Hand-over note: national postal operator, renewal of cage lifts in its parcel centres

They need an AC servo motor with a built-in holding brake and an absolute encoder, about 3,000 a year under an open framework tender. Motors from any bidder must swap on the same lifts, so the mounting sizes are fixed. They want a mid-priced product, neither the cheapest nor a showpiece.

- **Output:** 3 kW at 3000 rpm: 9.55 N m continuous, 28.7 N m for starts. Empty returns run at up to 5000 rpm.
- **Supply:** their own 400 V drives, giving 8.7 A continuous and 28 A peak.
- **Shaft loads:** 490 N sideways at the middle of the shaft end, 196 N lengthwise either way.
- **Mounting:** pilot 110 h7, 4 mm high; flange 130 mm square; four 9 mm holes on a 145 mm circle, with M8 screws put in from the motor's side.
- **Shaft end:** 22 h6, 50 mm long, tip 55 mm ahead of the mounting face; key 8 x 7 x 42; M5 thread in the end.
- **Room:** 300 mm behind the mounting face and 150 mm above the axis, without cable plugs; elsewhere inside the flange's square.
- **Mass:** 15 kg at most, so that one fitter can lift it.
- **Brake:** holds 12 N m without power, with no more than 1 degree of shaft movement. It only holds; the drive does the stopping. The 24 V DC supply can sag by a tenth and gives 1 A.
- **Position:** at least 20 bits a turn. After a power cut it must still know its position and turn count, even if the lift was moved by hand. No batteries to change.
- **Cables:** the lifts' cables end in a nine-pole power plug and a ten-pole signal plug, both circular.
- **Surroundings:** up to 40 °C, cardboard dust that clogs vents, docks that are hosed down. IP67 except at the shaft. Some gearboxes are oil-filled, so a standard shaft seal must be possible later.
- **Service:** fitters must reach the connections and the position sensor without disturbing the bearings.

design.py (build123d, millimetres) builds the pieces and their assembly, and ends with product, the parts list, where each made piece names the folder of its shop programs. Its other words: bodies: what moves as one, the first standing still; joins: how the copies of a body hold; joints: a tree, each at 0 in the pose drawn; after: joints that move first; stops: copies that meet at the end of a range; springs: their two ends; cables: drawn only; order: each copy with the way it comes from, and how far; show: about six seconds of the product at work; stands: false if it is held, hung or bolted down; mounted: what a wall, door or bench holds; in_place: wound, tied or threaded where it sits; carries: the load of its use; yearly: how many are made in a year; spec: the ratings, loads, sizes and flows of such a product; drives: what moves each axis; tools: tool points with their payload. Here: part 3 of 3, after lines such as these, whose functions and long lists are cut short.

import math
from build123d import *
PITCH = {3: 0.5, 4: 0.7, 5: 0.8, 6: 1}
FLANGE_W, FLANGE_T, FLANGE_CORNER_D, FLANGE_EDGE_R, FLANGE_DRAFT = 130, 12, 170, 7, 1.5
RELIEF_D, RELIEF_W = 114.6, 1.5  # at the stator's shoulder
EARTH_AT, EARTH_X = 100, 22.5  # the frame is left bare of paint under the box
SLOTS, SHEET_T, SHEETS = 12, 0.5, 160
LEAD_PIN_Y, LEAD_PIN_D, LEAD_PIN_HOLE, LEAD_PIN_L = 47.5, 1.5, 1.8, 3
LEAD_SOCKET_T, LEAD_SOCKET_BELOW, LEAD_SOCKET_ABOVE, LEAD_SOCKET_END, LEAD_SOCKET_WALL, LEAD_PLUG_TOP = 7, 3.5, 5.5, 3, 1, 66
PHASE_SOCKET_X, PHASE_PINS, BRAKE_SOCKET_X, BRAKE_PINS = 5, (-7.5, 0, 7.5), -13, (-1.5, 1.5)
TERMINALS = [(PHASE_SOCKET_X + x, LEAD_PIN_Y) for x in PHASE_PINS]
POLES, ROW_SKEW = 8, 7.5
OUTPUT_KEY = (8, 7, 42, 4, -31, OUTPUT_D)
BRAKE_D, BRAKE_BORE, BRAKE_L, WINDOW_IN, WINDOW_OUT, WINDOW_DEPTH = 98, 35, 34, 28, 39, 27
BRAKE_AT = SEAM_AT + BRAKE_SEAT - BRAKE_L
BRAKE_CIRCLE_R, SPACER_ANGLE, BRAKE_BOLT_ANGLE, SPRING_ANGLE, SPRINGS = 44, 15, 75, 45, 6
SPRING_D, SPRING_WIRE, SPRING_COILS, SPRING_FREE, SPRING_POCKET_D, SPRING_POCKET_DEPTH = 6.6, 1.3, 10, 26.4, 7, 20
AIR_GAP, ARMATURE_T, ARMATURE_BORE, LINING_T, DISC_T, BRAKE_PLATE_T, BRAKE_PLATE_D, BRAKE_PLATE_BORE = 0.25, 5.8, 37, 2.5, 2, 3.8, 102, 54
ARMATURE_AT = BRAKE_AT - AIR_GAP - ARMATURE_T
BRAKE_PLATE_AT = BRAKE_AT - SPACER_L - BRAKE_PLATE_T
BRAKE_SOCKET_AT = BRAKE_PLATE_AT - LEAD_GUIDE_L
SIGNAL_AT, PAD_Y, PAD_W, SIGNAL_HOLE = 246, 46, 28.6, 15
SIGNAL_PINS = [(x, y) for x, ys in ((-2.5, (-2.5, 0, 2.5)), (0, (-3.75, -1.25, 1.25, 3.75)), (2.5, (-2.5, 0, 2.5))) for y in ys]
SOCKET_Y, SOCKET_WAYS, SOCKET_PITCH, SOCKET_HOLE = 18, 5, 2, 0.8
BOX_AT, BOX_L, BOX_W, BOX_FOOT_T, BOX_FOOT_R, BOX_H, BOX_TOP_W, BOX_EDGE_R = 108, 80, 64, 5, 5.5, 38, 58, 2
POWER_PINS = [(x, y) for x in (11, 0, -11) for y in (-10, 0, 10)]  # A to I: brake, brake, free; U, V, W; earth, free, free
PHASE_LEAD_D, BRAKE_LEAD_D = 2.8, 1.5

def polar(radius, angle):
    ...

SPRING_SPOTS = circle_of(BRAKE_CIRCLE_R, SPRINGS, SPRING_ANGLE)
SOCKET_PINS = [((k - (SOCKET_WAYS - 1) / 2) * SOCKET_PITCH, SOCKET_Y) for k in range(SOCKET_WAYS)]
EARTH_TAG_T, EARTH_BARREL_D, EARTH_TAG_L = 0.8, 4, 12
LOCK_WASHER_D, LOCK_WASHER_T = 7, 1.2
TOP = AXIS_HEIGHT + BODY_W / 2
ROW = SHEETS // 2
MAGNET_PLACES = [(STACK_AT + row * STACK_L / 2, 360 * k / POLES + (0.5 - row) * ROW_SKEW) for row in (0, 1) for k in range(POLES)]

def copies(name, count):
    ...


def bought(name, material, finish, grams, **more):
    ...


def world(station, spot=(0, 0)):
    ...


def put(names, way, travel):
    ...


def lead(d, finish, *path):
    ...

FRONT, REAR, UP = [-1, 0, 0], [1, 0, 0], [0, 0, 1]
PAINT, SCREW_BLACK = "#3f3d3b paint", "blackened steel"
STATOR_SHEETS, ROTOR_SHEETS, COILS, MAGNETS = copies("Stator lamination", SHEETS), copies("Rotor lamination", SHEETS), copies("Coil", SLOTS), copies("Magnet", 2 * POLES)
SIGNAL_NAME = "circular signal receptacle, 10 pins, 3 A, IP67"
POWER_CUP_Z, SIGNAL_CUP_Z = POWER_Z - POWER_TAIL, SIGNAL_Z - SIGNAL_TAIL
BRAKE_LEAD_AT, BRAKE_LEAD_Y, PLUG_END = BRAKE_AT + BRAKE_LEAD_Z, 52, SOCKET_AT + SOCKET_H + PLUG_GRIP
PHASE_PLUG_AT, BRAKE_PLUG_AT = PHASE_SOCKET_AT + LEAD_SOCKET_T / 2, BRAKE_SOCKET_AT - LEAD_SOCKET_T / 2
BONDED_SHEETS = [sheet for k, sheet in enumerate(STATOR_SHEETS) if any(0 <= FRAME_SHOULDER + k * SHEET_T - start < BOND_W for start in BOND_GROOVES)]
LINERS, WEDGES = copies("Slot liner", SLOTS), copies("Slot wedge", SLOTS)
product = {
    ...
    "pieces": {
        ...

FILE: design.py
        "Signal insert": bought(SIGNAL_NAME, "PBT-GF30 V0", "black plastic", 1.5),
        "Signal contact": bought(SIGNAL_NAME, "brass, gold plated", "gold", 0.1),
        "Earth tag": bought("crimp ring terminal M4, bare, 1.5-2.5 mm2", "copper, tinned", "tin", 0.7),
        "Earth washer": bought("spring lock washer M4, DIN 7980, square section, 4.1 x 7 x 1.2", "zinc steel", "zinc steel", 0.19),
        "Spigot O-ring": {"bought": "ORING 109x1.5"},
        "Seam O-ring": bought("O-ring 135 x 1.5, NBR 70", "rubber NBR", "black rubber", 0.9),
        "Face O-ring": {"bought": "ORING 98x2"},
        "Dowel": {"bought": "ISO2338 3x8"},
        # screws without a spring washer go in with thread locker
        "Stator screw": {"bought": "ISO4026 M5x12", "finish": SCREW_BLACK},
        "Flange screw": {"bought": "ISO4762 M6x20", "finish": SCREW_BLACK},
        "Housing screw": {"bought": "ISO4762 M6x25", "finish": SCREW_BLACK},
        "End plate screw": {"bought": "ISO4762 M4x12", "finish": SCREW_BLACK},
        "Cap screw": {"bought": "ISO4762 M4x20", "finish": SCREW_BLACK},
        "Box screw": {"bought": "ISO4762 M4x12", "finish": SCREW_BLACK},
        "Brake plate screw": {"bought": "ISO4762 M4x25", "finish": SCREW_BLACK},
        "Brake bolt": {"bought": "ISO4762 M4x40", "finish": SCREW_BLACK},
        "Hub screw": {"bought": "ISO4026 M3x4", "finish": SCREW_BLACK},
        "Power screw": bought("pan head screw ISO 7045 M4 x 10 with captive spring washer", "steel", SCREW_BLACK, 2,
                              threads=[{"male": True, "d": 4, "pitch": PITCH[4], "from": [0, 0, 0], "to": [0, 0, LOCK_WASHER_T - 10]}]),
        "Signal screw": {"bought": "ISO7045 M3x6", "finish": SCREW_BLACK},
        "Earth screw": {"bought": "ISO7045 M4x8"},
        "Retainer screw": {"bought": "ISO7045 M3x8"},
        "Guide screw": {"bought": "ISO7045 M3x6"},
        "Base screw": {"bought": "ISO7045 M3x25"},
    },
    "bodies": {
        "housing": ["Frame-1"],
        # the lined disc turns with the hub, but floats along it by a tenth as the brake opens; a bearing's balls and seals go with its outer ring
        "rotor": ["Shaft-1", "Output key-1", "Core key-1", "Hub key-1", *ROTOR_SHEETS, *MAGNETS, "Rotor band-1", *copies("Balance ring", 2),
                  "Front bearing inner-1", "Bearing circlip-1", "Rear bearing inner-1", "Brake hub-1", "Hub circlip-1", "Brake disc-1", "Brake lining-1",
                  "Encoder hub-1", "Code disc-1", "Turn magnet-1", "Hub screw-1"],
        "armature": ["Armature-1"],
    },
    "joins": [
        # Shrunk into the frame at 180 C with a heat-conducting epoxy, which sets at 120 C and so fills the fit as it is at full load.
        # The lands centre the stack; the peak torque asks 0.06 MPa of the resin in the grooves
        *[[sheet, "Frame-1", "glue" if sheet in BONDED_SHEETS else "press"] for sheet in STATOR_SHEETS[round(RELIEF_W / SHEET_T):]],
        *[[a, b, "glue"] for stack in (STATOR_SHEETS, ROTOR_SHEETS[:ROW], ROTOR_SHEETS[ROW:]) for a, b in zip(stack, stack[1:])],  # bonding varnish
        *[[sheet, "Shaft-1", "press"] for sheet in ROTOR_SHEETS],  # the fit centres the core, and the key carries its torque
        *[[coil, "Insulator-2", "glue"] for coil in COILS],  # the impregnating resin bonds coils, liners, wedges, insulators and stack into one
        *[[wedge, liner, "glue"] for wedge, liner in zip(WEDGES, LINERS)],
        *[[coil, "Connection board-1", "solder"] for coil in COILS],
        ["Phase socket-1", "Connection board-1", "solder"],
        *[[magnet, ROTOR_SHEETS[ROW // 2 + ROW * (k // POLES)], "glue"] for k, magnet in enumerate(MAGNETS)],
        ["Rotor band-1", "Magnet-1", "tie"],  # wound wet over all sixteen magnets and cured
        ["Balance ring-1", ROTOR_SHEETS[0], "glue"], ["Balance ring-2", ROTOR_SHEETS[-1], "glue"],  # bonded as well as pressed, since heat eases their fit
        *[[part, "Shaft-1", "press"] for part in ("Balance ring-1", "Balance ring-2", "Front bearing inner-1", "Rear bearing inner-1", "Output key-1", "Core key-1", "Hub key-1")],
        ["Dowel-1", "Frame-1", "press"], ["Dowel-2", "Frame-1", "press"], ["Dowel-3", "Brake housing-1", "press"],  # m6 in a reamed hole, drawn size on size
        ["Brake coil-1", "Brake body-1", "glue"], ["Brake lining-1", "Brake disc-1", "overmould"], ["Brake socket-1", "Lead guide-1", "glue"],
        ["Code disc-1", "Encoder hub-1", "glue"], ["Turn magnet-1", "Encoder hub-1", "glue"], ["Encoder board-1", "Encoder base-1", "glue"],
        *[[part, "Encoder board-1", "solder"] for part in ("Optical sensor-1", "Wiegand sensor-1", "Harness socket-1")],
        *[[f"{name} plug-1", f"{name} socket-1", "press"] for name in ("Harness", "Phase", "Brake")],  # friction locks, pushed home and pulled by hand
    ],
    "joints": [
        {"name": "brake", "type": "slide", "on": "housing", "moves": "armature", "at": world(ARMATURE_AT), "axis": REAR, "range": [0, AIR_GAP]},
        {"name": "shaft", "type": "hinge", "on": "housing", "moves": "rotor", "at": world(0), "axis": FRONT, "after": {"brake": AIR_GAP}},
    ],
    "stops": [{"joint": "brake", "at": 0, "between": ["Armature-1", "Brake lining-1"]}, {"joint": "brake", "at": AIR_GAP, "between": ["Armature-1", "Brake body-1"]}],
    # 6 x 120 N on two faces at a radius of 34: the brake holds 17 N m at a friction of 0.35, and its rated 12 N m down to 0.25.
    # At 21.6 V and 120 C the coil pulls 1200 N across the new gap, 810 N across 0.4, and opens the brake until wear has made it 0.43.
    "springs": [{"copy": f"Brake spring-{k + 1}", "from": ["housing", world(BRAKE_AT + SPRING_POCKET_DEPTH, spot)], "to": ["armature", world(BRAKE_AT - AIR_GAP, spot)]} for k, spot in enumerate(SPRING_SPOTS)],
    # 12 slots, 8 poles, four coils a phase in parallel, star, direct drive: 1.25 N m/A cold and 1.13 hot; 3000 rpm rated, 5000 at most
    "drives": [{"joint": "shaft", "by": ["Coil-1", "Magnet-1"], "rated": 9.55, "peak": 28.7, "speed": 30000, "brake": True}],
    "tools": [{"on": "Shaft-1", "at": world(OUTPUT_KEY[4]), "payload_kg": 50}],  # the shaft's rated side load of 490 N
    "carries": [{"on": ["Shaft-1"], "newtons": 490}, {"on": ["Shaft-1"], "newtons": 196, "way": REAR}],
    # Rails, all from the drive's cabinet, whose stop button takes the torque off and drops the brake:
    #   U, V, W: inverter, 400 V, 8.7 A (28 A peak); power contacts D, E, F, 2 mm2 leads, phase plug, connection board, twelve coils
    #   earth: power contact G, 2 mm2 lead, tag and screw on the frame
    #   brake: relay with suppressor, 24 V DC, 0.66 A; power contacts A, B, 0.5 mm2 leads, brake plug, lead guide, brake coil
    #   encoder: drive's feedback port, 5 V, 0.1 A; signal receptacle, harness (5 V, 0 V, data pair, shield), encoder board with its sensors
    #   turn counter: with the drive off, the Wiegand sensor's own pulses; no battery
    # Fuses and overload protection are in that cabinet too. The brake coil's potting grips its two leads in their notch.
    # The receptacles' leads are 60 mm longer than drawn, so that box and cap can be lifted to reach the plugs; the loops lie in the box and behind the encoder's board, where nothing turns
    "cables": [
        *[lead(PHASE_LEAD_D, colour, (world(PHASE_PLUG_AT, (start, LEAD_PLUG_TOP)), UP), (((PHASE_PLUG_AT + BOX_AT) / 2, (start + y) / 2, (TOP + POWER_CUP_Z) / 2), FRONT), ((BOX_AT + x, y, POWER_CUP_Z), UP))
          for (start, _), (x, y), colour in zip(TERMINALS, POWER_PINS[3:], ("red plastic", "white plastic", "blue plastic"))],
        lead(2.4, "green plastic", ((EARTH_AT, EARTH_X - EARTH_TAG_L, TOP + EARTH_BARREL_D / 2), (0, -1, 0)), ((BOX_AT + POWER_PINS[6][0], POWER_PINS[6][1], POWER_CUP_Z), UP)),
        *[lead(BRAKE_LEAD_D, "yellow plastic", (world(BRAKE_PLUG_AT, (BRAKE_SOCKET_X + pin, LEAD_PLUG_TOP)), UP), ((BOX_AT + x, y, POWER_CUP_Z), UP)) for pin, (x, y) in zip(BRAKE_PINS, POWER_PINS)],
        *[lead(BRAKE_LEAD_D, "yellow plastic", (world(BRAKE_LEAD_AT, (0.6 * pin, WINDOW_OUT)), UP), (world(BRAKE_LEAD_AT, (0.6 * pin, BRAKE_D / 2 - 2)), UP),
               (world(BRAKE_AT - 1, (pin - 2, BRAKE_LEAD_Y)), (-1, -0.6, 0)), (world(BRAKE_PLATE_AT + BRAKE_PLATE_T, (BRAKE_SOCKET_X + pin, LEAD_PIN_Y + 1.5)), FRONT),
               (world(BRAKE_SOCKET_AT + LEAD_PIN_L, (BRAKE_SOCKET_X + pin, LEAD_PIN_Y)), FRONT))
          for pin in BRAKE_PINS],
        *[lead(0.9, colour, (world(PLUG_END, pin), REAR), (world(PLUG_END + 4, (pin[0], SOCKET_Y + 4.5)), UP), ((SIGNAL_AT + x + 3, y, SIGNAL_CUP_Z - 6), (-0.7, 0, 0.7)), ((SIGNAL_AT + x, y, SIGNAL_CUP_Z), UP))
          for pin, (x, y), colour in zip(SOCKET_PINS, [SIGNAL_PINS[k] for k in (3, 7, 8, 9, 6)], ("red plastic", "black plastic", "blue plastic", "white plastic", "grey plastic"))],
    ],
    "order": [
        {"group": "connections", "steps": [{"put": ["Connection board-1"]}, put("Phase socket-1", REAR, 10)]},
        # the finished stator is impregnated with class F resin under vacuum, with its socket capped, and baked
        {"group": "stator", "steps": [
            {"put": STATOR_SHEETS[:1]}, *[put(sheet, REAR, 5) for sheet in STATOR_SHEETS[1:]],
            put(LINERS, REAR, 90), put("Insulator-1", FRONT, 10), put("Insulator-2", REAR, 10),
            {"put": COILS, "in_place": "wound"}, put(WEDGES, REAR, 105), put("@connections", REAR, 15)]},
        {"group": "rotor", "steps": [
            {"put": ["Shaft-1"]}, put("Balance ring-1", REAR, 215), put("Core key-1", UP, 15), *[put(sheet, REAR, 210) for sheet in ROTOR_SHEETS],
            put("Balance ring-2", REAR, 130), *[put(magnet, [0, *polar(1, turn)], 15) for magnet, (_, turn) in zip(MAGNETS, MAGNET_PLACES)], {"put": ["Rotor band-1"], "in_place": "wound"},
            put("Hub key-1", UP, 15), put("Brake hub-1", REAR, 100), put("Hub circlip-1", REAR, 75), put(["Front bearing inner-1", "Front bearing outer-1"], FRONT, 85)]},

        {"group": "front shield", "steps": [{"put": ["Front flange-1"]}, put("Wave washer-1", REAR, 25), put("Wave washer-2", REAR, 25), put("Spigot O-ring-1", REAR, 20)]},
        # the rotor hangs output end down, and the flange comes up from below with its washers lying in their seat
        {"group": "drive end", "steps": [{"put": ["@rotor"]}, put("@front shield", FRONT, 90)]},
        {"group": "wound frame", "steps": [{"put": ["Frame-1"]}, put("@stator", REAR, 135), put("Stator screw-1", UP, 20), put("Dowel-1", FRONT, 10), put("Dowel-2", REAR, 10)]},
        {"group": "friction disc", "steps": [{"put": ["Brake disc-1"]}, put("Brake lining-1", REAR, 10)]},
        {"group": "brake leads", "steps": [{"put": ["Lead guide-1"]}, put("Brake socket-1", FRONT, 10)]},
        # the disc is centred on a square mandrel while the plate's screws draw the springs down, and stays there
        {"group": "brake", "steps": [
            {"put": ["Brake body-1"]}, put("Brake coil-1", FRONT, 30), put(copies("Brake spring", SPRINGS), FRONT, 30), put("Armature-1", FRONT, 15),
            put(copies("Brake spacer", 3), FRONT, 20), put("@friction disc", FRONT, 15), put("Brake plate-1", FRONT, 15), put(copies("Brake plate screw", 3), FRONT, 30),
            put("@brake leads", FRONT, 10), put("Guide screw-1", FRONT, 30)]},
        {"group": "brake end", "steps": [{"put": ["Brake housing-1"]}, put("@brake", FRONT, 75), put(copies("Brake bolt", 3), FRONT, 80), put("Dowel-3", REAR, 10)]},
        {"group": "end shield", "steps": [
            {"put": ["End plate-1"]}, put(["Rear bearing inner-1", "Rear bearing outer-1"], FRONT, 20), put("Bearing retainer-1", FRONT, 10), put(copies("Retainer screw", 3), FRONT, 15),
            put("Face O-ring-1", FRONT, 15)]},
        # the disc is shifted in its play until the track runs true to the hub's bore within 0.005, and bonded so
        {"group": "code wheel", "steps": [{"put": ["Encoder hub-1"]}, put("Code disc-1", REAR, 10), put("Turn magnet-1", REAR, 10)]},
        {"group": "reader", "steps": [
            {"put": ["Encoder board-1"]}, put("Optical sensor-1", FRONT, 10), put("Wiegand sensor-1", REAR, 10), put("Harness socket-1", REAR, 10), put("Encoder base-1", FRONT, 10)]},
        {"group": "cap", "steps": [
            {"put": ["Encoder cap-1"]}, put("Signal gasket-1", UP, 20), put(["Signal receptacle-1", "Signal insert-1", *copies("Signal contact", len(SIGNAL_PINS))], UP, 25),
            put(copies("Signal screw", 4), UP, 25)]},
        # each receptacle has its leads and plugs put on at the bench
        {"group": "box", "steps": [
            {"put": ["Terminal box-1"]}, put("Power gasket-1", UP, 10), put(["Power receptacle-1", "Power insert-1", *copies("Power contact", len(POWER_PINS))], UP, 25),
            put(copies("Power screw", 4), UP, 40)]},
        # The motor is built up on its shaft, whose output end stands on the fixture's anvil; a sprung ring carries the flange.
        # That fixture, and a mandrel screwed to the other end, hold the rotor against the magnets' pull until the end shield is on
        {"put": ["@drive end"]}, put("@wound frame", REAR, 240), put(copies("Flange screw", 4), FRONT, 30),
        # the shaft is turned until the hub's bevelled square enters the disc
        put("Seam O-ring-1", REAR, 100), put("@brake end", REAR, 110), put(copies("Housing screw", 4), REAR, 90),
        # a sleeve presses on the bearing's inner ring through the plate's hole; its 6 kN at most go down the shaft into the anvil, and through no balls
        put("@end shield", REAR, 40), put(copies("End plate screw", 4), REAR, 30), put("Bearing circlip-1", REAR, 15),
        put("@code wheel", REAR, 20), put("Hub screw-1", UP, 10), put("@reader", REAR, 20), put(copies("Base screw", 3), REAR, 30),
        # the motor is run against a master encoder; the poles' offset and what is left of the disc's run-out are stored on the board
        put("Face O-ring-2", REAR, 35), put("Harness plug-1", REAR, 10), put("@cap", REAR, 40), put(copies("Cap screw", 4), REAR, 60),
        put("Box gasket-1", UP, 10), put("Earth tag-1", UP, 10), put("Earth washer-1", UP, 10), put("Earth screw-1", UP, 15),
        put("Phase plug-1", UP, 25), put("Brake plug-1", UP, 25), put("@box", UP, 20), put(copies("Box screw", 4), UP, 50),
        put("Output key-1", UP, 15),
    ],
    "show": [
        {"move": {"brake": AIR_GAP}, "seconds": 0.5}, {"move": {"shaft": 1080}, "seconds": 2.5}, {"move": {"shaft": 990}, "seconds": 0.6},
        {"move": {"shaft": 900}, "seconds": 0.6}, {"move": {"shaft": 0}, "seconds": 1.8}, {"move": {"brake": 0}, "seconds": 0.5},
    ],
    "stands": False,
    "mounted": ["Front flange-1"],
    "spec": {
        "size": [None, FLANGE_W, None], "grams": 12000, "volts": 400, "watts": 3000, "ip": 67,  # but for the shaft's passage and the pins
        "mates": [["Front flange-1", "PCD 145"]],
        "loads": [{"joint": "shaft", "newton_metres": 28.7}],
    },
}
